We run a survey ship that maps and samples cold seeps on the deep sea floor.
We need a tethered, unmanned work vehicle (an ROV) with two manipulators, flown from the ship.

1. Volume: two vehicles a year.
2. Depth: 4,500 m, in salt water at 2 °C.
3. The ship supplies 3,000 V three-phase, 112 kW in all, on three separate circuits, plus optical fibre.
4. Hangar: at most 2.5 m wide, 3.3 m high and 4.0 m long, manipulators not counted. At most 6 t in air.
5. The umbilical lifts the vehicle, with snatch loads to twice its weight. The termination has a 118 mm body reaching 90 mm below its flange, and six M20 bolts on a 200 mm circle. We remake it at sea, with nothing else taken off.
6. It must float up when dead, and trim level with or without 200 kg of steel payload.
7. Thrust: 6 kN ahead and sideways, and 6 kN down. Hovering over the bottom must not stir up silt.
8. The main manipulator carries 65 kg at 1.5 m from its shoulder and sets it at any attitude. The second holds the same load at 1 m. Both grip 90 mm samplers and 19 mm T-handles to ISO 13628-8.
9. A sample box, at least 600 × 450 × 200 mm inside, is sheltered during launch and landing. Both manipulators must reach into it, in the pilot's view.
10. If half the drive power fails, it must still steer. If all drives are stopped, cameras and telemetry stay on.
11. The sampling gear comes off as one unit within a shift, to make room for other tools.
12. Build cost: 2.5 million euros each. We are an aluminium fabrication and machine shop. We pay for no mould or pattern over half a metre, and have no furnace that could heat-treat a welded frame.

The designer's answer:

## What the depth and the lift demand

At 4,500 m the sea presses with 1,025 × 9.81 × 4,500 = 45.2 MPa. Anything hollow must flood, be filled with compensated oil, or be a thick pressure housing. I keep the third kind to one housing, apart from bought instruments and the small dry lead ways in the arm cylinders' caps.

I budget 5 t in air. My tally with the full float and all lead is 5.4 t, so I size the lift on that: 5.4 × 9.81 × 2 = 106 kN.

## Choices that set the layout

The float is on top, the machinery in an open frame below it, and a bolt-on skid with the sampling gear underneath. Weight low and lift high keep it upright.

| Question | Chosen | Rejected, and why |
|---|---|---|
| Drive | Two electric pumps feed all thrusters and arms | Eight electric thrusters: eight motor controllers to protect from the sea, and the arms would still need oil |
| Level thrust | Four thrusters at 45° | Two ahead and two across: two units' thrust each way, against 4 × cos 45° = 2.8 |
| Frame | Welded aluminium box | Steel of equal weight and stiffness: an 800 kg frame is about 200 kg heavier in water, which costs 0.46 m³ more foam |
| Float | Standard foam blocks inside a cut foam shell | One moulded body: a 3 m mould for two floats a year |
| Dry housing | Aluminium | Titanium: about 20 kg lighter in water, but foam buys that lift more cheaply |

## Lift: foam, lead and the column

The float has 4.3 m³ of foam at 590 kg/m³, lifting 4.3 × (1,025 − 590) = 1,870 kg. Its core is 54 blocks in five sizes, with 14 fillers and 10 shell panels, mostly 80 mm thick. Six M20 tie rods hold it down.

Eight 25 kg lead weights come off as payload goes on. Three hang under the aft deck for trim.

Four 70 × 8 mm tubes carry the lift past the float to a 40 mm plate. At their flood holes they keep about 5,330 mm², so 106 kN gives 20 MPa. The plate is tapped, so the termination unbolts from above.

The two deck bearers beside the column work harder. If all 53 kN a side came in at the side rails, 0.7 m out from the column's foot, they alone would carry 37 kN·m on 2 × 129 cm³, or 144 MPa. Unheat-treated welds in 6061 yield near 110 MPa, so the bearers rely on the deck plate, and on the roof beam at the column's collar, to share the load. This needs a proof lift. A lift near people can't rest on that sharing: both bearers need a section some 100 mm deeper, which carries the load alone at 37 kN·m / (2 × 322 cm³) = 57 MPa, about half the welds' yield.

## Thrust and the oil to make it

The level thrusters have 406 mm propellers on 56 cm³ motors: 56 × 20.6 / 2π = 184 N·m. The vertical ones have 305 mm propellers on 23 cm³ motors: 75 N·m. The motor's taper roller bearings take the thrust. An outboard 6006 bearing supports the shaft and floats axially in its bore.

At 1,050 rpm the four large motors take 235 L/min, or 81 kW at 206 bar. The pumps, 45 and 71 cm³ at 3,000 rpm, give up to 348 L/min. Each has a 55 kW motor, which at 206 bar holds the larger pump to 160 L/min. All eight thrusters together would take 125 kW, so they cannot all run at full power.

The vertical jets point up through shafts in the float. A slightly buoyant vehicle hovers by pushing itself down, so its wash goes away from the silt.

On the propeller's key, 184 N·m at 12.5 mm radius is 14.7 kN. Over 48 × 3 mm of hub that is 102 MPa, against the 165 or so at which A356 yields once heat-treated to T6. The model names only plain A356, so the castings' order must add T6.

## Arms: worst angle, not best

Yaw, shoulder, elbow and wrist pitch are cylinders on cranks, which we can turn ourselves. Bought rotary actuators serve only where the axis runs along the arm. The main arm has two rolls with a pitch between them, so the hand turns freely and tilts up to 60° from the forearm. The second arm leaves out forearm roll and wrist pitch.

The main arm reaches 1.70 m from shoulder to grip. I take its moving mass as 50 kg and weigh everything in air.

| Axis | Needs, N·m | Gives, N·m |
|---|---|---|
| Shoulder, level at full reach | 65 × 9.81 × 1.70 + 420 = 1,500 | 37.2 kN × 74 mm = 2,750 |
| Shoulder, 35° down, hand level | 65 × 9.81 × 1.46 + 350 = 1,280 | 37.2 kN × 36.9 mm = 1,370 |
| Elbow, worst end | 65 × 9.81 × 0.86 + 100 = 650 | 27.9 kN × 37 mm = 1,030 |
| Wrist pitch, worst end | 65 × 9.81 × 0.37 + 20 = 260 | 15.5 kN × 22.4 mm = 347 |
| Forearm roll, wrist bent 60° | 65 × 9.81 × 0.32 + 15 = 220 | 310 |

Yaw carries no weight when the vehicle is level, so its relief is set at 7 MPa to spare the mounts.

At stall the shoulder cylinder pushes 40.4 kN. Its 25 mm barrel pin then bends to 20.2 kN × 31.5 mm / 1,530 mm³ = 416 MPa, twice the yield of the model's plain 316, and too near the 450 MPa of strain-hardened 316.

The fingers have a toothed V seat for samplers and a notch for the T-handle.

## A box that hides until needed

A box fixed ahead of the bow would take every knock. Mine rides on a tray inside the skid and runs out 750 mm, under the tilting camera. At full travel 410 mm of tray stays in the guides.

## Keeping the sea out

The electronics tube is 280 mm outside and 190 mm in the bore. At its mouths, bored to 192 mm, hoop stress is 2 × 45.2 × 140² / (140² − 96²) = 171 MPa, against a yield of 240. Each cap has two O-rings.

Valve boards, terminals and pump motors sit in oil. Six spring compensators give 2.4 L each. A 4.3 L reservoir serves the main circuit.

## How two a year are made

| Pieces | Material | Process and what it asks |
|---|---|---|
| Frame members | 6061-T6 box | Sawn and jig-drilled; every hollow one floods |
| Decks, lugs, pads | 6061-T6 plate | Laser cut, then drilled or tapped |
| Float shell | Foam | Sawn and routed, bonded round bought blocks |
| Ducts | PA6-GF30 | Routed; no mould |
| Propellers, spiders | A356 | Investment cast, patterns under 0.5 m; heat-treated to T6 by the foundry, then reamed or drilled |
| Cylinder barrels, caps, dry housing | 6061-T6 | Turned, anodised |
| Arm plates, knuckles | 6061-T6 | Routed or milled; pin holes reamed |
| Rods, pins, fingers | 316; the arms' pins need stronger bar | Turned or milled |
| Compensator shells, pistons | Acetal | Turned |
| Bumpers, sample box | HDPE | Sawn or routed |

Motors, pumps, valves, instruments, foam blocks and connectors are bought.

## Hoses, assembly and service

Each arm has one hose bundle up its right side, thinning as drives branch off and looping near the joint axes. Two hoses link the valve packs, so either pump serves all thrusters.

Weld the frame and bolt on the termination and the second arm's turret. Then fit machinery, thrusters, the rest of the second arm, bumpers and nose instruments. Bolt on the skid, build the main arm ahead of it, and lower the float last. The electronics chassis draws out to port with the housing in place.

## Check against the brief

1. Volume: met; no process needs large tooling.
2. Depth: the housing's tube has a factor of 1.4; its caps, one drilled for nine ports, are to be worked out, and the whole housing is to be pressure-tested. Salt water: eight zinc anodes guard the metal; their life is still to be calculated.
3. Supply: circuits met; two for the pumps, one for the electronics. Power: missed at full load. Two 55 kW motors and about 2 kW of electronics make 112 kW before the motors' losses, so the larger pump's power limiter must be set lower.
4. Size: met; 2.23 m over the hoist rings, or 2.46 m with their shackles swung out, 2.98 m high, 3.47 m long. Mass: 5.4 t by tally, over my 5 t budget but under 6 t; to be weighed. The deeper bearers and the foam of point 7 make it 5.4 + 0.02 + 0.19 = 5.6 t, and raise the lift's loads by 4%.
5. Lift: column met at 20 MPa, and its top plate at 53 kN × 82 mm / 64 cm³ = 68 MPa, of the welds' 110; deck bearers, once deepened, to be proof-loaded. Termination access: to be tested. The six bolts come out from above with the float on, but the power cables may have to be parted inside the termination box. Plugs in those cables, small enough to pass the plate, must spare that.
6. Flotation and trim: to be tested. I estimate only 15 kg of spare lift, and the deeper bearers' 7.2 L of added aluminium takes 7.2 × (2.70 − 1.03) = 12 kg of it. The foam of point 7 restores it. To keep trim, the payload must centre where the lead did: (5 × 450 + 3 × 2,450) / 8 = 1,200 mm aft of the frame's front, and about 310 mm to port.
7. Thrust: to be tested. I estimate up to 9 kN level and 7.6 kN down. Two of the four level thrusters always run in reverse, which costs some of the 9 kN. Silt: met while the vehicle is light. Once the arms lift more than the 15 kg of spare lift, the vertical jets must reverse and blow down. For a load on each arm and the deeper bearers it needs (2 × 65 + 12) / 435 = 0.33 m³ more foam on the float's top. That costs about 190 kg in air and 1.3 kN of down thrust, which leaves some 6.3 kN, close to the 6 asked.
8. Main arm: its drives hold 65 kg at 1.70 m when level. At the shoulder's lower stop the mere 7% to spare rests on my guess of the arm's mass: it must be weighed, and the stop raised if it is over 50 kg. Any attitude: missed, since the hand tilts at most 60° from the forearm. A rotary actuator at the wrist would tilt it further, but its 8 kg × 9.81 × 1.09 m = 86 N·m takes nearly all of the 90 that the shoulder has left at that stop, which would have to rise by about 5°: is 60° enough for your work? Second arm: its drives, with the same cylinders, hold the load at 1.21 m. On both arms the barrel pins, at 416 MPa, and the crank pins, 20 mm dowels of plain 316, are to be proof-loaded. First both need stronger bar, such as strain-hardened XM-19 at about 700 MPa, since a broken pin drops the load; the crank pins bend to 20.2 kN × 18.9 mm / 785 mm³ = 486 MPa, over twice plain 316's yield. Grips: sizes met, with the seats drawn closed on a 90 mm sampler and a 19 mm notch; whether they hold 65 kg without slipping must be calculated, then tried.
9. Box: met, 680 × 520 × 230 mm inside. Reach: to be tested. At its 60° yaw stop the main arm needs a bent wrist to reach the middle. View: met; the camera tilts straight down over the open box, 1.2 m above its rim.
10. Half power: met; the smaller pump alone gives 135 L/min, enough for two level thrusters at 118. Stop: met; the electronics have their own circuit.
11. Tool change: to be tested. Eight M16 bolts free the skid, but the main arm leaves with it, and the hoses of arm and drawer must be parted. The arm's shelf must move to the frame, whose front beam then has to be checked, and the drawer's hoses need quick couplings.
12. Cost: not costed; it must be before release. Stock sections, standard blocks, routed ducts and the aluminium housing serve it.

These weak spots stay open too:
- At depth a cylinder at full speed loses about 52 bar in its hoses, so full loads move slowly. Is that quick enough for you, or do we need wider hoses?
- The second arm must be raised and folded before it swings out, or it can strike the front beam's camera. Its controller must block that swing.
- One sonar lead loops about 35 mm ahead of the front bumper, and must be rerouted behind it.

The model that follows has none of these changes yet. Don't build from it until the deck bearers and the arms' pins are stronger, as people work near what they hold. The main arm's new seat must also be settled before the frame is welded.

design.py (build123d, millimetres) builds the pieces and their assembly, and ends with product, the parts list, where each made piece names the folder of its shop programs. Part 1 of 7:

FILE: design.py
"""Haima: a hydraulic work-class ROV for 4,500 m. x runs to port, y aft from the front of the frame, z up from the skid's underside."""

import math
from collections import defaultdict, namedtuple
from contextlib import contextmanager
from functools import cache, wraps

from build123d import *


# ---------------------------------------------------------------- sizes
# Plan of the hull
HALF, SIDE_END = 1000, 1850
STERN, TAPER = 2800, 24  # the tapered stern
KINK, NOSE_ROOT, NOSE_TIP, NOSE_HALF = 370, -230, -525, 855
# Levels
SKID_TOP, DECK, ROOF, NOSE_TOP, FLOAT_TOP = 530, 690, 1800, 1980, 2700
# Box sections: width in the plane of the mitres, depth, wall (0: solid)
POST, SKID_RAIL, LOW_RAIL, BEARER = (60, 60, 6), (60, 120, 6), (100, 160, 10), (100, 120, 10)
TOP_RAIL, NOSE_RAIL, LEG, BOW_POST = (100, 100, 10), (60, 100, 10), (80, 80, 6), (150, 100, 6)
BUMPER, NOSE_BUMPER, STRAKE = (65, 100, 0), (40, 100, 0), (12, 70, 0)  # the bumper stands proud of the float all round
BOLT_WELL, BOLT_FLOOR, LASHING_BOSS = 38, 24, (64, 67)
FLOOD, TUBE_FLOOD = 14, 8  # every hollow member floods through holes of these sizes
FLOOD_AT, FLOOD_END, FLOOD_EDGE = (0.22, 0.78), 40, 8  # their centres: along a beam, from a post's ends, and from a beam's top and bottom walls
POST_X, POST_FOOT, REAR_POST_Y, STERN_POST_X = 940, 50, 1810, 480
BEARER_Y, AFT_BEARER_Y = (900, 1270, 1430), 2050
PAD_SPAN, LIFT_Y, AFT_BEAM_Y, TIE_Y = 310, 1350, 2060, -50
DECK_T, NOSE_DECK_T, PAD_T, LUG_T = 15, 12, 20, 20
SKID_POST_Y, SKID_FLOOR_Y, SKID_BOLT_Y, SKID_BOLT_X = (30, 925, 1820), (200, 700), (40, 415, 835, 1760), 1028
GUSSET, GUSSET_T, PANEL_T = 90, 10, 10
PANEL_BOLTS = [(y, z) for y in (130, 740, 1240, 1700) for z in (30, 445)]
BOW_POST_AT, BOW_POST_TOP = (720, -62), 1010
SHELF_TOP, SHELF_X, SHELF_Y, SHELF_LEGS = 460, (-1000, -330), -245, ((-955, -200), (-480, -200))
SHELF_WEB_X, WEB_WINDOW = (-970, -495), (280, 80)
# The sample drawer: tray, guides, box, and the middle of its cylinder's rod
TRAY, TRAY_FRONT, TRAY_Z, FENDER, FENDER_X = (820, 1250, 12), 100, 140, (140, 66), 180
SAMPLE_BOX, SAMPLE_Y = (700, 540, 230), 395
GUIDE, GUIDE_X, GUIDE_GRIP, DRAWER_TRAVEL, DRAWER_AXIS, DRAWER_BORE, DRAWER_ROD = (60, 95, 0), 425, 15, 750, 105, 32, 20
COLUMN_D, COLUMN_WALL, COLUMN_PITCH, COLUMN_TOP, COLUMN_PLATE, LIFT_T = 70, 8, 280, 2600, 400, 40
COLUMN_HOLE = 71.5  # shelf and collar slide down all four tubes while these are only tacked, and are then pushed aft against them and welded
RACK_X, RACK_Y, RACK_D, RACK_BEND, RACK_H, GUARD_H, GUARD_SPAN = 335, -500, 32, 80, 385, 510, 208
RAIL_D, RAIL_Z, RAIL_END = 25, (30, 245), 12
# Float: a core of standard syntactic foam blocks, bonded inside a shell of the same foam that is cut to shape
FLOAT_HALF, FLOAT_FRONT, BROW_Z, BROW_Y, EDGE_R = 1050, -270, 2300, 100, 80
COURSE, COURSES, BLOCK, BLOCK_HOLE, FOAM_DENSITY = 205, 4, (920, 500), (-60, 100), 0.59e-3
CORE_FRONT, TOP_SEAM, FLOAT_STERN, BROW_FOOT = 380, 840, 2850, 50
CORE_HALF, CORE_TOP = FLOAT_HALF - EDGE_R, ROOF + COURSES * COURSE
WELL, WELL_X, LIFT_WELL, WASHER_WELL, TIE_PAD = (400, 360), 440, 430, 110, 80
SIDE_BLOCK, RIB_BLOCK, WEDGE = (970, 190), (550, 110), (700, 415, 0)  # they wall the shafts of the vertical thrusters
TIE_RODS = [(s * x, y) for x, y in ((450, 730), (320, LIFT_Y), (350, AFT_BEAM_Y + PAD_SPAN)) for s in (1, -1)]
# Thrusters: propeller diameter, duct bore, outside and length, radius of its mouth, axis to foot
Thruster = namedtuple("Thruster", "prop bore outside length mouth foot")
LARGE, SMALL = Thruster(406, 412, 500, 190, 24, 340), Thruster(305, 310, 380, 160, 16, 200)
DUCT_RIM, DIFFUSER, TRAILING_EDGE = 6, 8, 7  # the round outside the duct's inlet; two 30 degree cones thin its trailing edge
SPIDER_T, FOOT_T, FOOT_Z, FOOT_HOLES, HUB_D, HUB_L, PROP_Z = 20, 12, -80, (50, 80), 76, 76, 95
SPIDER_HUB, STRUT_T, PYLON_T, FIN_WAIST, FIN_ROOT_R, DUCT_PAD, PYLON_SCREWS = 30, 12, 30, (-12, -8), 3, 12, 25
SNOUT_D, NECK_D, NOSE_PCD, NOSE_L, NECK_Z, MOTOR_Z, PILOT_L = 68, 104, 84, 49, -64, -88, 10
# Their motors have four-bolt flanges to ISO 3019-2: pilot, bolt circle, bolt, square and thickness; then the barrel's diameter and length
Motor = namedtuple("Motor", "pilot pcd screw flange t body length")
MOTORS = {LARGE: Motor(125, 160, 12, 150, 20, 100, 135), SMALL: Motor(100, 125, 10, 118, 16, 78, 105)}
BOW_THRUSTER, STERN_THRUSTER_X, THRUSTER_Z, VECTOR = (640, 470), 480, 1340, 45
LIFTER_X, LIFTER_Z, LIFTER_LEAN = 600, 1680, 10  # their jets pass inside the side rails, through the decks and through the float
FORE_JET, AFT_JET = (240, 950, 1220), (645, 1480, 1800)  # the decks are open for them from this x outward, between these y
# Arms
ARM_AT, GRABBER_AT = (-800, -165, SHELF_TOP), (440, 185, DECK)  # the stowed five-function arm works past the bow post
DOUBLER = (160, 200)  # under the grabber's kingpin, between two bearers
SHOULDER, UPPER_ARM, FOREARM, ROLL_OFFSET = (85, 205), 840, 485, 75
ARM_POSE, GRABBER_POSE = dict(yaw=0, shoulder=57, elbow=123, wrist=6), dict(yaw=-58, shoulder=12, elbow=45)
GRABBER_FOLDED = dict(shoulder=80, elbow=129)
FOLD = {"grabber shoulder": GRABBER_FOLDED["shoulder"] - GRABBER_POSE["shoulder"], "grabber elbow": GRABBER_POSE["elbow"] - GRABBER_FOLDED["elbow"]}
SWUNG_OUT = {"grabber yaw": -71}
YAW, LIFT, BEND, PITCH = (-60, 60), (-35, 85), (10, 130), (-60, 60)
GAP, LUG_W, SLOT, CHEEK_T, PIN, PIN_HEAD, BUSH, CRANK_PIN, END_PLAY = 80, 78, 32, 16, 25, 36, 30, 20, 0.6
KINGPIN, KING_BUSH, KING_FOOT, FOOT_BUSH, KING_CONE, KING_ROUND, KING_PILOT = 50, 56, 60, 66, (86, 96), 2.5, 25
TURRET_Z, YAW_Z, BASE_PCD = (56, 152), 102, 112
SPIGOT_D, PEG_D, PEG_R = 20, 8, 30  # the roll actuator and the wrist motor are located by a spigot and clocked by a peg
BACK, SPINE_T, SPINE_X, SPINE_SCREWS = 52, 14, (120, 730), (150, 290, 420, 560, 700)
PAD_X, ROOT_X, ROOT_T, ROOT_H, ROLL_BOLTS, WRIST_BOLTS = 40, 170, 25, 116, 27, 30
COVER_X, COVER_SCREWS, ROOT_SCREWS, ROOT_DOWELS, ROOT_DOWEL = (200, 400), (225, 375), (-9, 9), (-44, 44), 12
WRIST_PAD, WRIST_FACE, JAW_FACE, PALM_T, HAND_D = 50, 145, 205, 10, 96
FINGER_PIVOT, FINGER_PIN, FINGER_L, FINGER_T, FINGER_W, FINGER_SWING = (282, 20), (42, 40), 172, 20, 40, (-17, 14)
SEAT_Y, SEAT_ANGLE, SEAT_FLANK, SEAT_TEETH, TOOTH_D, PAD_START = 30.9, 15, 43, (11, 19, 27), 6, 54  # the toothed V seat for round work
HANDLE_D, HANDLE_X, HANDLE_BITE = 19, 148, 1.5  # the notch for a T-handle to ISO 13628-8, which is clamped before the tips meet
LINK_L, LINK_T, CROSS_Y, JAW_BORE, JAW_ROD, JAW_PISTON_X, GRIP_X = 88, 6, 52, 32, 16, 164, 372
FINGER_DOWEL, LINK_DOWEL, DOWEL_GRIP, BUSH_WALL = 12, 10, 0.03, 1
# Six M10 of A4-80, drawn to 24 kN each: with the jaw shut at 206 bar and shoulder and elbow stalled (2 kN m), the worst takes 12 kN and the face stays shut at the O-rings
JAW_SCREWS = [(y, s * z) for y, z in ((-20, 31), (0, 37), (20, 31)) for s in (1, -1)]
# Cylinders: bore, rod, outside, cap thread, rod thread, piston, eye radius and length, crank, reach to the barrel's pin, least crank angle, wiper, gland's head, port thread
Ram = namedtuple("Ram", "bore rod outside thread stud piston eye neck crank reach angle wiper head port")
RAM, WRIST_RAM = Ram(50, 25, 66, 56, 16, 20, 20, 42, 80, 385, 22, (32, 5), 18, 10), Ram(36, 16, 50, 42, 12, 16, 16, 36, 45, 265, 25, (22, 3), 14, 8)
OIL_PRESSURE, LOW_RELIEF = 20.6, 7  # MPa; the yaw and drawer cylinders carry no weight, and their relief valves are set low to spare their mounts
CAP_SHOULDER, SPIGOT, CORD, GROOVE = 26, 26, 3, (4, 2.4)
SHIM = 1  # peeled to between 0.25 and 1.75, one pitch in all, until the gland comes tight with its port in line with the cap's
# Sliding seals, as width and depth of their grooves: pistons to ISO 7425-1; guide rings keep the metal LAND_GAP apart
PISTON_SEALS, ROD_SEAL, GUIDE_T, LAND_GAP = {50: (4.2, 5.5), 36: (3.2, 3.75), 32: (3.2, 3.75)}, (4.5, 2.5), 1.5, 0.15
# Oil system and electrics, mostly on the decks
Store = namedtuple("Store", "r cap shell wire coil turns free ports valve sensor")  # the last three are the angles of its ports
COMPENSATOR, RESERVOIR = Store(100, 110, 225, 12, 140, 7, 350, (-20, 20), 60, -60), Store(115, 140, 295, 15, 190, 7, 470, (70, 110, 0, 180), 145, 35)
COMPENSATOR_AT = [(775, 300, 120), (-770, 740, 0), (750, 1905, 120), (-750, 1905, 60), (385, 2575, 150), (-385, 2575, 30)]  # x, y and the way that its ports face
RESERVOIR_AT = (0, 1005, 0)
POWER_X, POWER_Y, POWER_FEET, POWER_AXIS, CRADLE_T = 440, 1600, (175, 240), 200, 25
PACK, PACK_COVER, PACK_AT, PACK_FEET, VALVE_PITCH, VALVE_Y = (440, 200, 100), 90, (285, LIFT_Y, 1215), 140, 48, 140
PACK_SCREWS = [(x, y) for x in (-210, -70, 70, 210) for y in (10, 190)]
BOARD, BOARD_Y, STANDOFF = (190, 80), 66, 10
BOARD_HOLES = [(x, y) for x in (-91, 0, 91) for y in (-36, 36)]
COIL_PLUGS, SPEED_PLUGS = [(18 * k, 28) for k in range(-4, 5)], [(20 + 16 * k, -31) for k in range(4)]
SUPPLY_PLUG, LINK_PLUG = (-86, 10), (-26.5, -31)
POD_D, POD_BORE, POD_L, POD_CAP, POD_PCD, POD_AT, SADDLE_X, SADDLE = 280, 190, 600, 52, 240, (-60, 690, 870), 210, (360, 40)  # the deck is clear to port, where the chassis is drawn out
CHASSIS, CHASSIS_Z, MODULE_X, MONITOR_X = (520, 174, 6), -36, (-190, -52, 86), 192
BOX, BOX_WALL, BOX_FEET, WINDOW_T, BEZEL_T = (600, 200, 115), 22, (120, 89), 20, 6
GASKET_T, GASKET_GAP = 2, 1.6  # as cut, and as drawn down
BOX_SCREWS = [(x, y) for x in (-289, -145, 0, 145, 289) for y in (-89, 89)]
BOX_Z, TERMINATION_Y = 1440, 1860
PORT_THREADS = {"Penetrator": 25, "Connector": 16, "Optical connector": 16, "Water probe": 16, "Oil fitting": 12, "Bleed plug": 12}  # all of pitch 1.5
# The ports of each box: wall (+y or -y), height, and the places along it
TERMINATION_PORTS = [(-1, BOX[2] / 2, {"Penetrator": (-225, -135, -45), "Optical connector": (45,)}), (-1, 32, {"Water probe": (200,)}),
                     (1, BOX[2] / 2, {"Penetrator": (-45, 45, 225), "Optical connector": (-135,), "Oil fitting": (135,)})]
JUNCTION_PORTS = [(1, BOX[2] / 2, {"Connector": (-225, -135, -45, 45, 135, 225), "Oil fitting": (90,), "Bleed plug": (-90,)})]
PACK_PORTS = {"Connector": (-144, 0, 144), "Oil fitting": (-36,), "Bleed plug": (36,)}
TRANSFORMER_AT, TOOL_VALVES_AT, FILTER_X, NAVIGATOR_AT, LOG_AT = (0, 2340), (-660, 440), 790, (0, 2600), (0, 2340)
ANODE_AT, SKID_ANODE_AT, ARM_ANODE_AT = [(600, 480), (-390, 330), (560, 2250), (-560, 2250)], [(100, 0), (-100, 0)], (170, -5)
WEIGHT_X = [s * (520 + 105 * k) for s in (1, -1) for k in range(4)]  # the lead stands in for 200 kg of payload, and comes off as that goes on
STERN_WEIGHTS = [(-160, 2450), (160, 2450), (265, 2450)]  # the three outermost starboard weights hang here instead, under the aft deck, so that it floats level
# Lamps and cameras
MOUNT_PITCH, NOSE_LINE = 40, -378
FLOOD_LAMP_X, SONAR_X, BAR_X, CAMERA_POST, CAMERA_REACH = 790, 450, -130, (110, 55, 240), 95
DROPS = (("LED lamp", "Short drop", -560), ("LED lamp", "Long drop", -690), ("Camera", "Long drop", 420), ("LED lamp", "Short drop", 265))
ROTOR_D, ROTOR_L, ROTOR_OUT, ROTOR_PCD, ANGLE_T, TILT_DROP = 90, 108, 14, 56, 10, 128
SAMPLER_LEAN, FUNNEL_AT = 56, (-140, -240)

ALU, STEEL, BRONZE, NBR = "aluminium 6061-T6", "stainless steel 316", "phosphor bronze", "rubber NBR"
PALE, DARK, YELLOW, BLACK = "#cfdad8 paint", "#27403f anodised aluminium", "#e6d419 paint", "#1b2024 plastic"
COARSE = {3: 0.5, 4: 0.7, 5: 0.8, 6: 1, 8: 1.25, 10: 1.5, 12: 1.75, 16: 2, 20: 2.5}
CLEAR = {3: 3.4, 4: 4.5, 6: 6.6, 8: 9, 10: 11, 12: 13, 16: 17.5, 20: 22}
X, Y, Z, O = Vector(1, 0, 0), Vector(0, 1, 0), Vector(0, 0, 1), Vector()
ON_BASE = (Align.CENTER, Align.CENTER, Align.MIN)

# ---------------------------------------------------------------- features
Drilling = namedtuple("Drilling", "at way d depth kind thread pitch")
PIECES, MAKERS, NOTED = {}, {}, {}


def register(name, entry):
    """Lists a piece, builds it once, and keeps with it the holes, threads, outlets and stock that its features noted."""
    def wrap(make):
        @cache
        @wraps(make)
        def build():
            NOTED.clear()
            NOTED.update(holes=[], threads=[], outlets=[], title=name, grade=entry.get("material"))
            shape = make()
            shape.notes = dict(NOTED)
            return shape
        PIECES[name], MAKERS[name] = entry, build
        return build
    return wrap


def made(name, material, finish, **more):
    return register(name, dict(folder=name.lower().replace(" ", "_").replace("-", "_"), material=material, finish=finish, **more))


def bought(name, sold_as, finish, grams, material="aluminium", **more):
    return register(name, dict(bought=sold_as, finish=finish, grams=grams, material=material, **more))


def sin(a):
    return math.sin(math.radians(a))


def cos(a):
    return math.cos(math.radians(a))


def tan(a):
    return math.tan(math.radians(a))


def heading(a, b):
    return math.degrees(math.atan2(b[1] - a[1], b[0] - a[0]))


def polar(r, a):
    return Vector(r * cos(a), r * sin(a))


def circle_of(d, count, z=0, start=0):
    return [polar(d / 2, start + 360 * k / count) + Z * z for k in range(count)]


def corners(x, y, z=0, about=(0, 0)):
    return [Vector(about[0] + i * x, about[1] + j * y, z) for i in (-1, 1) for j in (-1, 1)]


def facing(at, way, x=None):
    """The place at a point whose z runs along way."""
    return Plane(origin=Vector(at), z_dir=way, x_dir=x).location


def point(place, *at):
    return (place * Pos(*at)).position


def direction(place, way):
    return point(place, way) - place.position


def belt(*wheels):
    """The face inside an outline that runs anticlockwise round circles (x, y, r): r < 0 is an inside radius, and (x, y) a sharp corner."""
    wheels = [(Vector(w[0], w[1]), w[2] if len(w) > 2 else 0) for w in wheels]
    runs, edges = [], []
    for (a, ra), (b, rb) in zip(wheels, wheels[1:] + wheels[:1]):
        out = polar(1, heading(tuple(a), tuple(b)) - math.degrees(math.acos((ra - rb) / (b - a).length)))
        runs.append((a + out * ra, b + out * rb))
    for (p, q), (following, _) in zip(runs, runs[1:] + runs[:1]):
        edges.append(Edge.make_line(p, q))
        if (following - q).length > 1e-5:
            edges.append(Edge.make_tangent_arc(q, q - p, following))
    return Face(Wire(edges))


def spin(profile, place=Location(), mode=Mode.ADD):
    """Revolves (r, z) points about the z of place."""
    points = [Vector(r, 0, z) for k, (r, z) in enumerate(profile) if (r, z) != profile[k - 1]]
    add(place * Solid.revolve(Face(Wire.make_polygon(points)), 360, Axis.Z), mode=mode)


def turned(outer, inner=()):
    """A lathe piece from its outside and its bore, both as (r, z) with z rising."""
    NOTED.update(outer=list(outer), inner=list(inner))
    back = inner[::-1] or [(0, outer[-1][1])]
    spin([*outer, *back, *[(0, outer[0][1])] * (back[-1][0] == 0)])


def rod(d, start, end, mode=Mode.ADD):
    run = Vector(end) - Vector(start)
    add(Solid.make_cylinder(d / 2, run.length, Plane(origin=start, z_dir=run)), mode=mode)


def block(low, high, mode=Mode.ADD):
    add(Solid.make_box(*(Vector(high) - Vector(low)), Plane(origin=low)), mode=mode)


def outlet(at, way, d=0, length=20):
    """Where a cable or hose leaves; with d, its keyed socket or hose tail is drawn."""
    if d:
        rod(d, Vector(at) - way * 4, Vector(at) + way * length)
    NOTED["outlets"].append(facing(Vector(at) + way * (length * bool(d)), way))


def thread(d, start, end, pitch=None, male=True):
    NOTED["threads"].append({"male": male, "d": d, "pitch": pitch or COARSE[d], "from": tuple(Vector(start)), "to": tuple(Vector(end))})


def drill(d, depth, spots, way=-Z, kind="drill"):
    """Holes from each spot along way. kind: "drill", "ream" or "bore" run out; "blind" ends in the drill's point, "flat" is a counterbore, "seat" a bored one."""
    tip = depth + 0.3 * d * (kind == "blind")
    tool = Solid.revolve(Face(Wire.make_polygon([(0, 0, 0), (d / 2, 0, 0), (d / 2, 0, depth), (0, 0, tip)])), 360, Axis.Z)
    add([facing(s, way) * tool for s in spots], mode=Mode.SUBTRACT)
    NOTED["holes"] += [Drilling(Vector(s), way, d, depth, kind, 0, 0) for s in spots]


def tap(m, depth, spots, way=-Z, pitch=None, blind=True, core=None):
    """Tapped holes; a blind one is drilled three pitches deeper, or to core."""
    pitch = pitch or COARSE[m]
    d, core = round(20 * (m - pitch) + 0.01) / 20, core or depth + 3 * pitch * blind
    section = [(0, 0), (m / 2, 0), (m / 2, depth), *([(d / 2, depth), (d / 2, core), (0, core + 0.3 * d)] if blind else [(0, depth)])]
    tool = Solid.revolve(Face(Wire.make_polygon([(r, 0, z) for r, z in section])), 360, Axis.Z)
    add([facing(s, way) * tool for s in spots], mode=Mode.SUBTRACT)
    for s in spots:
        NOTED["holes"].append(Drilling(Vector(s), way, d, core, "blind tap" if blind else "tap", (m, depth), pitch))
        thread(m, s, Vector(s) + way * depth, pitch, male=False)


def tap_through(m, t, spots):
    tap(m, t, [(s[0], s[1], t) for s in map(tuple, spots)], blind=False)


def through(d, t, spots, kind="drill"):
    drill(d, t, [(s[0], s[1], t) for s in map(tuple, spots)], kind=kind)


def groove(r, z, inside=False, size=GROOVE):
    """The corners of a groove about z, in a surface of radius r; an O-ring's, if no width and depth are given."""
    floor, half = r + size[1] * (1 if inside else -1), size[0] / 2
    return [(r, z - half), (floor, z - half), (floor, z + half), (r, z + half)]


class Member(namedtuple("Member", "section a b cut_a cut_b")):
    """A sawn member from a to b in a plane; its ends lie along the headings cut_a and cut_b (None: square)."""

    @property
    def length(self):
        return math.dist(self.a, self.b)

    @property
    def mitres(self):
        return [0 if cut is None else (heading(self.a, self.b) - cut) % 180 - 90 for cut in (self.cut_a, self.cut_b)]

    def place(self, plane):
        return plane.location * Pos(*self.a) * Rot(0, 0, heading(self.a, self.b))

    def along(self, at):
        return (Vector(*at) - Vector(*self.a)).dot(polar(1, heading(self.a, self.b)))


def sawn(member, tapped=(), upright=(), flood=Z, spots=None):
    """The member along X, with flood holes, threads (x, size) in its outer wall (-Y), and bolt holes (x, size) upright (Z)."""
    (w, h, wall), length, (start, end) = member.section, member.length, member.mitres
    with BuildPart() as part:
        with BuildSketch():
            Polygon((-w / 2 * tan(start), -w / 2), (length - w / 2 * tan(end), -w / 2), (length + w / 2 * tan(end), w / 2), (w / 2 * tan(start), w / 2), align=None)
        extrude(amount=h / 2, both=True)
        if wall:
            block((-2 * w, wall - w / 2, wall - h / 2), (length + 2 * w, w / 2 - wall, h / 2 - wall), Mode.SUBTRACT)
            deep = h if flood == Z else w
            spots = spots or [X * (length * k) for k in (FLOOD_AT if length > 700 else (0.5,))]
            drill(FLOOD, deep, [spot + flood * (deep / 2) for spot in spots], -flood)
        for x, m in tapped:
            tap(m, wall, [(x, -w / 2, 0)], Y, blind=False)
        for x, m in upright:
            drill(CLEAR[m], h, [(x, 0, h / 2)])
    section = dict(type="box", w=w, h=h, wall=wall, r=0) if wall else dict(type="rect", w=w, h=h, r=0)
    NOTED.update(saw=dict(axis="X", section=section, start=0, end=length, mitres=(start, end)))
    return part.part


def covered(member, upright=()):
    """A level member under a deck or the float is drilled across: it vents along its top wall and drains along its bottom wall."""
    rise = member.section[1] / 2 - member.section[2] - FLOOD_EDGE
    return sawn(member, upright=upright, flood=Y, spots=[Vector(member.length * k, 0, z) for k, z in zip(FLOOD_AT, (rise, -rise))])


def rising(member, flood=Z):
    """A post or brace vents at its upper end and drains at its lower end."""
    return sawn(member, flood=flood, spots=[X * FLOOD_END, X * (member.length - FLOOD_END)])


def tube(d, wall, length):
    Cylinder(d / 2, length, align=ON_BASE)
    Cylinder(d / 2 - wall, length, align=ON_BASE, mode=Mode.SUBTRACT)
    NOTED.update(saw=dict(axis="Z", section=dict(type="tube", d=d, wall=wall), start=0, end=length, mitres=(0, 0)))


def angle_bar(w, h, t, length):
    """An angle along Y, its corner on the axis: the leg w runs along Z and the leg h along X."""
    block((0, -length / 2, 0), (t, length / 2, w))
    block((0, -length / 2, 0), (h, length / 2, t))
    NOTED.update(saw=dict(axis="Y", section=dict(type="angle", w=w, h=h, wall=t), start=-length / 2, end=length / 2, mitres=(0, 0)))


def meet(a, way_a, b, way_b):
    """Where the line through a along the heading way_a meets that through b along way_b."""
    run = ((b[0] - a[0]) * sin(way_b) - (b[1] - a[1]) * cos(way_b)) / sin(way_b - way_a)
    return (a[0] + run * cos(way_a), a[1] + run * sin(way_a))


def beside(a, way, by):
    return (a[0] - by * sin(way), a[1] + by * cos(way))


def inset(outline, by):
    """An anticlockwise polygon, moved in all round."""
    ways = [heading(a, b) for a, b in zip(outline, outline[1:] + outline[:1])]
    return [meet(beside(p, ways[k - 1], by), ways[k - 1], beside(p, ways[k], by), ways[k]) for k, p in enumerate(outline)]


def ring(section, outline, by=None):
    """The mitred members round an outline, lying inside it."""
    middle = inset(outline, section[0] / 2 if by is None else by)
    cuts = [heading(p, q) for p, q in zip(outline, middle)]
    return [Member(section, middle[k - 1], middle[k], cuts[k - 1], cuts[k]) for k in (*range(1, len(outline)), 0)]


def hull(front, half=HALF, stern=STERN):
    tail = half - (stern - SIDE_END) * tan(TAPER)
    return [(-half, front), (half, front), (half, SIDE_END), (tail, stern), (-tail, stern), (-half, SIDE_END)]


def crossbeam(section, y):
    """A beam between the side rails, or between the tapered rails."""
    if y < SIDE_END:
        return Member(section, (LOW_RAIL[0] - HALF, y), (HALF - LOW_RAIL[0], y), None, None)
    x = HALF - (y - SIDE_END) * tan(TAPER) - LOW_RAIL[0] / cos(TAPER)
    return Member(section, (-x, y), (x, y), 90 - TAPER, 90 + TAPER)


def straight(section, length):
    return Member(section, (0, 0), (length, 0), None, None)


# ---------------------------------------------------------------- layout of the frame
SKID_PLAN = [(-HALF, 0), (HALF, 0), (HALF, SIDE_END), (-HALF, SIDE_END)]
NOSE_PLAN = [(-NOSE_HALF, NOSE_TIP), (NOSE_HALF, NOSE_TIP), (HALF, NOSE_ROOT), (-HALF, NOSE_ROOT)]
RUNNERS, SKID_RAILS, LOW_RAILS, TOP_RAILS = ring(POST, SKID_PLAN), ring(SKID_RAIL, SKID_PLAN), ring(LOW_RAIL, hull(0)), ring(TOP_RAIL, hull(KINK))
NOSE_RAILS = ring(NOSE_RAIL, NOSE_PLAN)
BUMPERS, NOSE_BUMPERS = ring(BUMPER, hull(KINK), -BUMPER[0] / 2), ring(NOSE_BUMPER, NOSE_PLAN, -NOSE_BUMPER[0] / 2)
EAVES = ROOF - TOP_RAIL[1]
SLOPE = heading((NOSE_ROOT, NOSE_TOP), (KINK, ROOF))
SAG = TOP_RAIL[0] / 2 / cos(SLOPE)
RAKED_RAIL = Member(TOP_RAIL, (NOSE_ROOT, NOSE_TOP - SAG), (KINK, ROOF - SAG), 90, 90)
RAKED_BUMPER = RAKED_RAIL._replace(section=(BUMPER[1], BUMPER[0], 0))
SIDE_BUMPER = BUMPERS[1]._replace(a=(BUMPERS[1].a[0], KINK), cut_a=None)
CORNER_BUMPER = NOSE_BUMPERS[1]._replace(b=meet(NOSE_BUMPERS[1].a, heading(*NOSE_PLAN[1:3]), NOSE_PLAN[2], 0), cut_b=0)
RAKED_POST = Member(POST, (POST_FOOT, DECK), (KINK + TOP_RAIL[0] / 2, EAVES), 0, 0)
RAKE = heading(RAKED_POST.a, RAKED_POST.b)


def on_post(z, face):
    """The point at height z on the raked post's front (1) or aft (-1) face."""
    return meet(beside(RAKED_POST.a, RAKE, face * POST[0] / 2), RAKE, (0, z), 0)


NOSE_BRACE = Member(POST, on_post(1420, 1), meet((NOSE_ROOT, NOSE_TOP - 2 * SAG), SLOPE, (20, 0), 90), RAKE, SLOPE)
KNEE_BRACE = Member(POST, on_post(930, -1), (380, DECK), RAKE, 0)
SIDE_BRACE = Member(POST, on_post(1150, -1), (900, DECK), RAKE, 0)
# Where the bumper's bolts lie, in the plane of each rail
FRONT_BOLTS = [(x, NOSE_TIP) for x in (-760, -420, -50, 50, 420, 760)]
CORNER_BOLTS = [tuple(Vector(*NOSE_PLAN[1]) + polar(r, heading(*NOSE_PLAN[1:3])))[:2] for r in (70, 170)]
RAKED_BOLTS, SIDE_BOLTS, LASHING_AT = (110, 520), [(HALF, y) for y in (440, 880, 1480, 1740)], (HALF, 540)
TAPER_BOLTS = [tuple(Vector(HALF, SIDE_END) + polar(r, 90 + TAPER))[:2] for r in (110, 410, 850)]
STERN_BOLTS = [(x, STERN) for x in (-380, 380)]


def bolted(member, spots, m=10):
    return [(member.along(s), m) for s in spots]


def rods_in(member):
    return bolted(member, [r for r in TIE_RODS if r[1] == member.a[1]], 20)


def lifter(side, fore):
    """A vertical thruster: the jet leans outboard, the motor hangs below, and the foot faces the lift beam."""
    return facing((side * LIFTER_X, LIFT_Y - fore * (SMALL.foot + TOP_RAIL[0] / 2), LIFTER_Z), (-side * sin(LIFTER_LEAN), 0, cos(LIFTER_LEAN)), Y * fore)


def pusher(side, fore):
    """A horizontal thruster, hung by its foot. The stern pair hangs on its beams as the bow pair does, turned end for end."""
    x, y = BOW_THRUSTER if fore > 0 else (STERN_THRUSTER_X, AFT_BEAM_Y + PAD_SPAN - (BOW_THRUSTER[1] - RAKED_POST.b[0]))
    way = Vector(-side * sin(VECTOR), -fore * cos(VECTOR))
    return facing(Vector(side * x, y, THRUSTER_Z) - way * PROP_Z, way, Z)


def foot_holes(size, x=0):
    return [Vector(size.foot + x, p.X, FOOT_Z + p.Y) for p in corners(FOOT_HOLES[0] / 2, FOOT_HOLES[1] / 2)]


def arm_base(at, ahead):
    return Pos(*at) * Rot(0, 0, ahead)


def yaw_anchor(base, hand):
    """The yaw cylinder's clevis, to the left (1) or right (-1) of the arm, its x toward the crank at mid-stroke."""
    pin = polar(RAM.reach, hand * (180 - RAM.angle - YAW[1]))
    return base * Pos(pin) * Rot(0, 0, heading(tuple(pin), (-RAM.crank, 0)))


ARM_BASE, GRABBER_BASE = arm_base(ARM_AT, -90), arm_base(GRABBER_AT, 180 - GRABBER_POSE["yaw"])
CLEVIS_FEET = [(x, y, 0) for x in (-48, 28) for y in (-20, 20)]
STORE_FEET, FLANGE_FEET, ANODE_FEET = [(-40, 0, 0), (40, 0, 0)], circle_of(150, 3), [(0, -60, 0), (0, 60, 0)]
TRANSFORMER_FEET, TOOL_VALVE_FEET = corners(245, 110), corners(165, 90)
SADDLE_FEET, WEIGHT_FEET, SAMPLE_FEET = 100, [(0, -200, 0), (0, 200, 0)], corners(372, 220)
SKID_FLOOR_MID, SKID_FLOOR_L, SKID_FLOOR_TOP = sum(SKID_FLOOR_Y) / 2, SKID_FLOOR_Y[1] - SKID_FLOOR_Y[0] + 20, POST[1] + DECK_T
GUIDE_FEET, DRAWER_FEET = [(x, -8, 0) for x in (60, SKID_FLOOR_L / 2, SKID_FLOOR_L - 60)], corners(36, 215)
GUIDES = [Pos(s * GUIDE_X, SKID_FLOOR_MID - s * SKID_FLOOR_L / 2, SKID_FLOOR_TOP + GUIDE[1] / 2) * Rot(0, 0, 90 * s) for s in (1, -1)]
FILTERS = [Pos(s * FILTER_X, LIFT_Y, DECK) * Rot(0, 0, 90) for s in (1, -1)]
PACK_BOLTS = [(x, z - PACK[2] / 2) for x in (-PACK_FEET, PACK_FEET) for z in (-25, 25)]


def store_place(x, y, turn):
    return Pos(x, y, DECK) * Rot(0, 0, turn)


def pack_place(side):
    return facing((side * PACK_AT[0], *PACK_AT[1:]), X * side, Y * side)


def spots_at(places, feet):
    return [Vector(*p) + Vector(f) for p in places for f in feet]


def kingpin_screws(base):
    return [point(base, p) for p in circle_of(BASE_PCD, 6)]


def arm_holes(t, base, hand):
    through(KING_PILOT, t, [base.position], "ream")
    through(CLEAR[10], t, [point(yaw_anchor(base, hand), p) for p in CLEVIS_FEET])
    through(PIN_HEAD + 4, t, [yaw_anchor(base, hand).position])


# ---------------------------------------------------------------- skid
@made("Skid end runner", ALU, PALE)
def make_skid_end_runner():
    return sawn(RUNNERS[0])


@made("Skid side runner", ALU, PALE)
def make_skid_side_runner():
    return sawn(RUNNERS[1], tapped=bolted(RUNNERS[1], [(0, y) for y, z in PANEL_BOLTS if z < POST[1]], 6))


@made("Skid end rail", ALU, PALE)
def make_skid_end_rail():
    return sawn(SKID_RAILS[0])


def skid_side_rail(side):
    with BuildPart() as part:
        add(sawn(SKID_RAILS[1]))
        middle = SKID_TOP - SKID_RAIL[1] / 2
        tap(6, SKID_RAIL[2], [(SKID_RAILS[1].along((0, y)), -SKID_RAIL[0] / 2, side * (z - middle)) for y, z in PANEL_BOLTS if z > POST[1]], Y, blind=False)
    return part.part


@made("Skid port rail", ALU, PALE)
def make_skid_port_rail():
    return skid_side_rail(1)


@made("Skid starboard rail", ALU, PALE)
def make_skid_starboard_rail():
    return skid_side_rail(-1)


@made("Skid post", ALU, PALE)
def make_skid_post():
    return rising(straight(POST, SKID_TOP - SKID_RAIL[1] - POST[1]))


@made("Skid bearer", ALU, PALE)
def make_skid_bearer():
    return sawn(straight(POST, 2 * (HALF - POST[0])))


@made("Skid floor", ALU, "#3a4648 paint")
def make_skid_floor():
    with BuildPart() as part:
        with BuildSketch():
            RectangleRounded(2 * (HALF - POST[0]) - 60, SKID_FLOOR_L, 20)
        extrude(amount=DECK_T)
        tap_through(12, DECK_T, spots_at([(x, 0) for x in WEIGHT_X], WEIGHT_FEET))
        guides = [point(guide, p) - Y * SKID_FLOOR_MID for guide in GUIDES for p in GUIDE_FEET]
        tap_through(10, DECK_T, guides + DRAWER_FEET + spots_at(SKID_ANODE_AT, ANODE_FEET))
        through(220, DECK_T, [(x, 0) for x in (-260, 260)])
    return part.part


@made("Gusset", ALU, PALE)
def make_gusset():
    with BuildPart() as part:
        with BuildSketch():
            Polygon((0, 0), (GUSSET, 0), (GUSSET, 10), (10, GUSSET), (0, GUSSET), align=None)
        extrude(amount=GUSSET_T)
    return part.part


@made("Skid lug", ALU, PALE)
def make_skid_lug():
    with BuildPart() as part:
        with BuildSketch():
            add(belt((HALF - SKID_BOLT_X, -30), (0, 0, 22), (HALF - SKID_BOLT_X, 30)))
        extrude(amount=LUG_T)
        through(CLEAR[16], LUG_T, [(0, 0)])
    return part.part


FRAME_LUG_Z, SKID_LUG_Z = DECK - LUG_T - 10, SKID_TOP - LUG_T - 5


@made("Skid spacer", STEEL, "stainless steel")
def make_skid_spacer():
    """Stands between two lugs, so that their bolt clamps solid metal."""
    with BuildPart() as part:
        tube(25, 3, FRAME_LUG_Z - SKID_LUG_Z - LUG_T)
    return part.part


@made("Wave panel", "HDPE", "#17388c plastic")
def make_wave_panel():
    """Its upper edge is cut as four breaking waves."""
    crests = [y for y, z in PANEL_BOLTS if z > POST[1]]
    with BuildPart() as part:
        with BuildSketch():
            waves = [w for y, before in zip(crests[:0:-1], crests[-2::-1]) for w in ((y, 410, 72), (y - (y - before) / 2 - 70, 400, -85))]
            add(belt((20, 20, 10), (SIDE_END - 20, 20, 10), (SIDE_END - 20, 300, 10), *waves, (crests[0], 410, 72), (20, 300, 10)))
        extrude(amount=PANEL_T)
        through(CLEAR[10], PANEL_T, PANEL_BOLTS)
    return part.part


@made("Arm shelf", ALU, PALE)
def make_arm_shelf():
    with BuildPart() as part:
        with BuildSketch():
            add(belt((SHELF_X[0], 0), (SHELF_X[0] + 5, SHELF_Y + 5, 5), (SHELF_X[1] - 30, SHELF_Y + 30, 30), (SHELF_X[1], 0)))
        extrude(amount=PAD_T)
        tap_through(10, PAD_T, kingpin_screws(ARM_BASE))
        arm_holes(PAD_T, ARM_BASE, 1)
    return part.part


@made("Shelf leg", ALU, PALE)
def make_shelf_leg():
    return rising(straight(LEG, SHELF_TOP - PAD_T))


@made("Shelf web", ALU, PALE)
def make_shelf_web():
    """Ties shelf and leg to the skid's rail, post and runner, so that the arm's moment goes into them as a push and a pull."""
    with BuildPart() as part:
        with BuildSketch():
            Rectangle(-SHELF_LEGS[0][1] - LEG[0] / 2, SHELF_TOP - PAD_T)
            SlotOverall(*WEB_WINDOW, rotation=90, mode=Mode.SUBTRACT)
        extrude(amount=DECK_T)
    return part.part


@made("Shelf beam", ALU, PALE)
def make_shelf_beam():
    return covered(straight(POST, SHELF_LEGS[1][0] - SHELF_LEGS[0][0] - LEG[0]))


@made("Bow post", ALU, PALE)
def make_bow_post():
    return sawn(straight(BOW_POST, BOW_POST_TOP), flood=Y)


@made("Post pad", ALU, PALE)
def make_post_pad():
    with BuildPart() as part:
        Box(BOW_POST[0] + 30, 40, STRAKE[0], align=ON_BASE)
    return part.part


@made("Post cap", ALU, PALE)
def make_post_cap():
    with BuildPart() as part:
        with BuildSketch():
            RectangleRounded(210, 130, 10)
        extrude(amount=GUSSET_T)
        through(FLOOD, GUSSET_T, [(0, 0)])
    return part.part


GUIDE_GROOVE = (TRAY_Z - SKID_FLOOR_TOP - GUIDE[1] / 2, TRAY[2] + 0.5, GUIDE_GRIP + 0.5)  # its lower wall, width and depth


@made("Drawer guide", "HDPE", "#1f2c2e plastic")
def make_drawer_guide():
    (floor, width, depth), face = GUIDE_GROOVE, GUIDE[0] / 2
    with BuildPart() as part:
        add(sawn(straight(GUIDE, SKID_FLOOR_L)))
        block((0, face - depth, floor), (SKID_FLOOR_L, face, floor + width), Mode.SUBTRACT)
        drill(CLEAR[12], GUIDE[1], [Vector(p) + Z * (GUIDE[1] / 2) for p in GUIDE_FEET])
    return part.part


@made("Drawer tray", ALU, "#3a4648 paint")
def make_drawer_tray():
    """Its tail stays in the guides when the box is out ahead of the bow."""
    width, length, t = TRAY
    with BuildPart() as part:
        with BuildSketch():
            with Locations((0, TRAY_FRONT + length / 2)):
                RectangleRounded(width, length, 15)
            with Locations((0, SAMPLE_Y), (0, TRAY_FRONT + length - 210)):
                RectangleRounded(580, 300, 30, mode=Mode.SUBTRACT)
        extrude(amount=t)
        tap_through(10, t, spots_at([(0, SAMPLE_Y)], SAMPLE_FEET))
    return part.part


@made("Tray fender", ALU, PALE)
def make_tray_fender():
    with BuildPart() as part:
        with BuildSketch():
            RectangleRounded(*FENDER, 8)
        extrude(amount=GUSSET_T)
    return part.part


LUG_Y = TRAY_FRONT + 40


@made("Tray lug", ALU, "#3a4648 paint")
def make_tray_lug():  # its hole is wide, so that the guides and not the rod lead the tray
    with BuildPart() as part:
        with BuildSketch():
            add(belt((0, 0, 22), (50, TRAY_Z - DRAWER_AXIS), (-50, TRAY_Z - DRAWER_AXIS)))
        extrude(amount=DECK_T)
        through(CLEAR[16], DECK_T, [(0, 0)])
    return part.part


DRAWER_UNIT = f"subsea hydraulic cylinder {DRAWER_BORE}/{DRAWER_ROD} x {DRAWER_TRAVEL}, foot mounted, with locking valve, 210 bar"
DRAWER_GLAND, DRAWER_PISTON = SKID_FLOOR_Y[0] + 35, 28


@bought("Drawer cylinder", DRAWER_UNIT, "#2c383a paint", 5200, "stainless steel")
def make_drawer_cylinder():  # both ports are at its rear end
    high, floor = DRAWER_AXIS - SKID_FLOOR_TOP, DRAWER_GLAND + DRAWER_TRAVEL + DRAWER_PISTON + 2
    front, rear, axis = DRAWER_GLAND - 40, floor + 30, lambda y: (0, y - SKID_FLOOR_MID, high)
    with BuildPart() as part:
        rod(42, axis(front), axis(rear))
        rod(8, Vector(axis(front + 25)) + Z * 23, Vector(axis(rear - 25)) + Z * 23)
        for y in (DRAWER_FEET[0].Y, -DRAWER_FEET[0].Y):
            block((-50, y - 15, 0), (50, y + 15, 12))
            block((-18, y - 15, 12), (18, y + 15, high))
        for y in (rear - 45, rear - 15):
            outlet(Vector(axis(y)) - X * 21, -X, 14)
        rod(DRAWER_BORE, axis(DRAWER_GLAND), axis(floor), Mode.SUBTRACT)
        rod(DRAWER_ROD, axis(front), axis(floor), Mode.SUBTRACT)
        through(CLEAR[10], 12, DRAWER_FEET)
    return part.part


@bought("Drawer cylinder rod", DRAWER_UNIT, "stainless steel", 2400, "stainless steel")
def make_drawer_cylinder_rod():  # along z from the collar's face
    piston, r, land = DRAWER_GLAND + DRAWER_TRAVEL + 1 - LUG_Y, DRAWER_ROD / 2 - 0.025, DRAWER_BORE / 2 - 0.025
    with BuildPart() as part:
        spin([(0, -40), (8, -40), (8, 0), (16, 0), (16, 8), (r, 8), (r, piston), (land, piston), (land, piston + DRAWER_PISTON), (0, piston + DRAWER_PISTON)])
        thread(16, -Z * 5, -Z * 40)
    return part.part


@made("Sample box floor", "HDPE", "#1f2c2e plastic")
def make_sample_box_floor():
    with BuildPart() as part:
        with BuildSketch():
            RectangleRounded(SAMPLE_BOX[0] + 80, SAMPLE_BOX[1] + 30, 15)
        extrude(amount=PANEL_T)
        through(CLEAR[10] + 2, PANEL_T, SAMPLE_FEET)
        through(20, PANEL_T, corners(240, 100))
    return part.part


@made("Sample box side", "HDPE", "#1f2c2e plastic")
def make_sample_box_side():
    with BuildPart() as part:
        Box(SAMPLE_BOX[0], SAMPLE_BOX[2], PANEL_T, align=ON_BASE)
    return part.part


@made("Sample box end", "HDPE", "#1f2c2e plastic")
def make_sample_box_end():
    with BuildPart() as part:
        with BuildSketch():
            Rectangle(SAMPLE_BOX[1] - 2 * PANEL_T, SAMPLE_BOX[2])
            with Locations((0, SAMPLE_BOX[2] / 2 - 45)):
                SlotOverall(110, 30, mode=Mode.SUBTRACT)
        extrude(amount=PANEL_T)
    return part.part


# ---------------------------------------------------------------- lower frame and decks
@made("Front beam", ALU, PALE)
def make_front_beam():
    return sawn(LOW_RAILS[0])


@made("Lower side rail", ALU, PALE)
def make_lower_side_rail():
    return sawn(LOW_RAILS[1])


@made("Lower taper rail", ALU, PALE)
def make_lower_taper_rail():
    return sawn(LOW_RAILS[2])


@made("Lower stern rail", ALU, PALE)
def make_lower_stern_rail():
    return sawn(LOW_RAILS[3])


@made("Front strake", ALU, PALE)
def make_front_strake():
    return sawn(straight(STRAKE, 2 * HALF))


def strake_spans():
    stops = [y + s * 30 for y in SKID_BOLT_Y for s in (-1, 1)]
    return list(zip(stops[1::2], stops[2::2]))


@made("Short strake", ALU, "#7f9a98 paint")
def make_short_strake():
    return sawn(straight(STRAKE, strake_spans()[0][1] - strake_spans()[0][0] - 20))


@made("Long strake", ALU, "#7f9a98 paint")
def make_long_strake():
    return sawn(straight(STRAKE, strake_spans()[2][1] - strake_spans()[2][0] - 20))


@made("Deck bearer", ALU, PALE)
def make_deck_bearer():
    return covered(crossbeam(BEARER, BEARER_Y[0]))


@made("Aft deck bearer", ALU, PALE)
def make_aft_deck_bearer():
    return covered(crossbeam(BEARER, AFT_BEARER_Y))


@made("Grabber bearer", ALU, PALE)
def make_grabber_bearer():  # two carry the grabber's moment from the front beam to the first deck bearer
    return covered(straight(SKID_RAIL, BEARER_Y[0] - BEARER[0] / 2 - LOW_RAIL[0]))


DOUBLER_AT = Vector(GRABBER_AT[0], LOW_RAIL[0] + DOUBLER[1] / 2, DECK - DECK_T - PAD_T)


@made("Grabber doubler", ALU, PALE)
def make_grabber_doubler():  # the kingpin's screws clamp the deck to it
    with BuildPart() as part:
        Box(*DOUBLER, PAD_T, align=ON_BASE)
        tap_through(10, PAD_T, [p - DOUBLER_AT for p in kingpin_screws(GRABBER_BASE)])
    return part.part


def deck_holes(fore):
    """The equipment's holes in the fore or the aft deck."""
    own = lambda spots: [s for s in spots if (s.Y < LIFT_Y) == fore]
    tapped = spots_at([TRANSFORMER_AT], TRANSFORMER_FEET) + spots_at([TOOL_VALVES_AT], TOOL_VALVE_FEET) + spots_at(ANODE_AT, ANODE_FEET)
    tapped += spots_at([NAVIGATOR_AT, LOG_AT], FLANGE_FEET) + [point(place, p) for place in FILTERS for p in FLANGE_FEET]
    tap_through(10, DECK_T, own(tapped))
    plain = [point(store_place(*at), p) for at in (*COMPENSATOR_AT, RESERVOIR_AT) for p in STORE_FEET]
    plain += corners(SADDLE_X, SADDLE_FEET, about=POD_AT) + corners(BOX_FEET[1], BOX_FEET[0], about=(0, TERMINATION_Y))
    through(CLEAR[10], DECK_T, own(plain))


def deck_windows(jet, pairs, singles=()):
    """The openings for the jets run out to the side rails; the windows are (x, y, width, length)."""
    inner, front, back = jet
    pairs = [((inner + HALF) / 2, (front + back) / 2, HALF - inner, back - front), *pairs]
    for x, y, w, h in [*singles, *[(s * x, *rest) for x, *rest in pairs for s in (1, -1)]]:
        with Locations((x, y)):
            RectangleRounded(w, h, 30, mode=Mode.SUBTRACT)


@made("Fore deck", ALU, "#3a4648 paint")
def make_fore_deck():
    half, front = HALF - LOW_RAIL[0], LOW_RAIL[0]
    with BuildPart() as part:
        with BuildSketch():
            Polygon((-half, front), (half, front), (half, LIFT_Y), (-half, LIFT_Y), align=None)
            deck_windows(FORE_JET, [(520, 720, 260, 200)], [(-150, 330, 320, 320), (POD_AT[0], POD_AT[1], 300, 240)])
        extrude(amount=DECK_T)
        deck_holes(True)
        through(CLEAR[10], DECK_T, kingpin_screws(GRABBER_BASE))
        arm_holes(DECK_T, GRABBER_BASE, -1)
    return part.part


@made("Aft deck", ALU, "#3a4648 paint")
def make_aft_deck():
    inside = inset(hull(LIFT_Y - LOW_RAIL[0]), LOW_RAIL[0])
    with BuildPart() as part:
        with BuildSketch():
            Polygon(*inside, align=None)
            deck_windows(AFT_JET, [(POWER_X, 1760, 240, 400), (400, 2290, 180, 300)])
        extrude(amount=DECK_T)
        deck_holes(False)
        tap_through(12, DECK_T, spots_at(STERN_WEIGHTS, WEIGHT_FEET))
        through(40, DECK_T, [(0, TRANSFORMER_AT[1] - 195)])
    return part.part


@made("Cradle rail", ALU, PALE)
def make_cradle_rail():
    with BuildPart() as part:
        add(sawn(straight((50, CRADLE_T, 0), 2 * POWER_FEET[1] + 80)))
        tap(16, CRADLE_T, [(40, 0, CRADLE_T / 2), (40 + 2 * POWER_FEET[1], 0, CRADLE_T / 2)], blind=False)
    return part.part


@made("Camera post", ALU, PALE)
def make_camera_post():
    with BuildPart() as part:
        tube(50, 4, CAMERA_POST[2])
        drill(9, 50, [(25, 0, 30)], -X)
    return part.part

@made("Camera seat", ALU, PALE)
def make_camera_seat():
    with BuildPart() as part:
        with BuildSketch():
            add(belt((-25, -25, 8), (25, -25, 8), (25, CAMERA_REACH + 30, 8), (-25, CAMERA_REACH + 30, 8)))
        extrude(amount=GUSSET_T)
        through(CLEAR[8], GUSSET_T, mount_holes(0, CAMERA_REACH))
    return part.part


# ---------------------------------------------------------------- posts, upper frame and nose
@made("Raked post", ALU, PALE)
def make_raked_post():  # drilled fore and aft, where the ship's roll hardly strains it
    return rising(RAKED_POST, Y)


@made("Post", ALU, PALE)
def make_post():
    return rising(straight(POST, EAVES - DECK))


@made("Nose brace", ALU, PALE)
def make_nose_brace():
    return rising(NOSE_BRACE)


@made("Knee brace", ALU, PALE)
def make_knee_brace():
    return rising(KNEE_BRACE)


@made("Side brace", ALU, PALE)
def make_side_brace():
    return rising(SIDE_BRACE)


@made("Kink beam", ALU, PALE)
def make_kink_beam():
    return sawn(TOP_RAILS[0])


@made("Upper side rail", ALU, PALE)
def make_upper_side_rail():
    return sawn(TOP_RAILS[1], tapped=bolted(TOP_RAILS[1], SIDE_BOLTS))


@made("Upper taper rail", ALU, PALE)
def make_upper_taper_rail():
    return sawn(TOP_RAILS[2], tapped=bolted(TOP_RAILS[2], TAPER_BOLTS))


@made("Upper stern rail", ALU, PALE)
def make_upper_stern_rail():
    return sawn(TOP_RAILS[3], tapped=bolted(TOP_RAILS[3], STERN_BOLTS))


ROOF_BEAMS = {name: crossbeam(TOP_RAIL, y) for name, y in (("Bay beam", RAKED_POST.b[0] + PAD_SPAN), ("Lift beam", LIFT_Y), ("Aft beam", AFT_BEAM_Y), ("Tail beam", AFT_BEAM_Y + PAD_SPAN))}


def roof_beam(name):
    return covered(ROOF_BEAMS[name], rods_in(ROOF_BEAMS[name]))


@made("Bay beam", ALU, PALE)
def make_bay_beam():
    return roof_beam("Bay beam")


@made("Lift beam", ALU, PALE)
def make_lift_beam():
    return roof_beam("Lift beam")


@made("Aft beam", ALU, PALE)
def make_aft_beam():
    return roof_beam("Aft beam")


@made("Tail beam", ALU, PALE)
def make_tail_beam():
    return roof_beam("Tail beam")


@made("Tie rod pad", ALU, PALE)
def make_tie_rod_pad():  # spreads the nut's load to the beam's side walls
    return sawn(straight((TIE_PAD, GUSSET_T, 0), TIE_PAD), upright=[(TIE_PAD / 2, 20)])


@made("Raked rail", ALU, PALE)
def make_raked_rail():
    with BuildPart() as part:
        add(rising(RAKED_RAIL, Y))
        for side in (1, -1):
            tap(10, TOP_RAIL[2], [(x, 0, side * TOP_RAIL[1] / 2) for x in RAKED_BOLTS], -Z * side, blind=False)
    return part.part


@made("Nose tie", ALU, PALE)
def make_nose_tie():
    return sawn(crossbeam(POST, 0))


@made("Nose front rail", ALU, PALE)
def make_nose_front_rail():
    return sawn(NOSE_RAILS[0], tapped=bolted(NOSE_RAILS[0], FRONT_BOLTS))


@made("Nose corner rail", ALU, PALE)
def make_nose_corner_rail():
    return sawn(NOSE_RAILS[1], tapped=bolted(NOSE_RAILS[1], CORNER_BOLTS))


@made("Nose beam", ALU, PALE)
def make_nose_beam():
    return sawn(NOSE_RAILS[2])


@made("Nose stringer", ALU, PALE)
def make_nose_stringer():
    return sawn(straight(NOSE_RAIL, NOSE_ROOT - NOSE_TIP - 2 * NOSE_RAIL[0]))


def mount_holes(x, y=NOSE_LINE):
    return [Vector(x, y + k * MOUNT_PITCH / 2) for k in (-1, 1)]


@made("Nose deck", ALU, "#3a4648 paint")
def make_nose_deck():
    aft = FLOAT_FRONT - 5
    corner = meet(NOSE_PLAN[1], heading(*NOSE_PLAN[1:3]), (0, aft), 0)[0] - 8
    with BuildPart() as part:
        with BuildSketch():
            Polygon((8 - NOSE_HALF, NOSE_TIP + 8), (NOSE_HALF - 8, NOSE_TIP + 8), (corner, aft), (-corner, aft), align=None)
        extrude(amount=NOSE_DECK_T)
        tap_through(8, NOSE_DECK_T, [p for x in (FLOOD_LAMP_X, BAR_X, *(x for _, _, x in DROPS)) for p in mount_holes(x)])
        tap_through(10, NOSE_DECK_T, spots_at([(SONAR_X, NOSE_LINE - 15)], FLANGE_FEET))
        through(CLEAR[8], NOSE_DECK_T, spots_at([(0, NOSE_LINE)], circle_of(ROTOR_PCD, 4, start=45)))
        through(50, NOSE_DECK_T, [(90, NOSE_LINE + 50), (620, NOSE_LINE + 50)])
    return part.part


PAD_AT = Vector(point(pusher(1, 1), LARGE.foot, 0, FOOT_Z).X, RAKED_POST.b[0] + PAD_SPAN / 2)
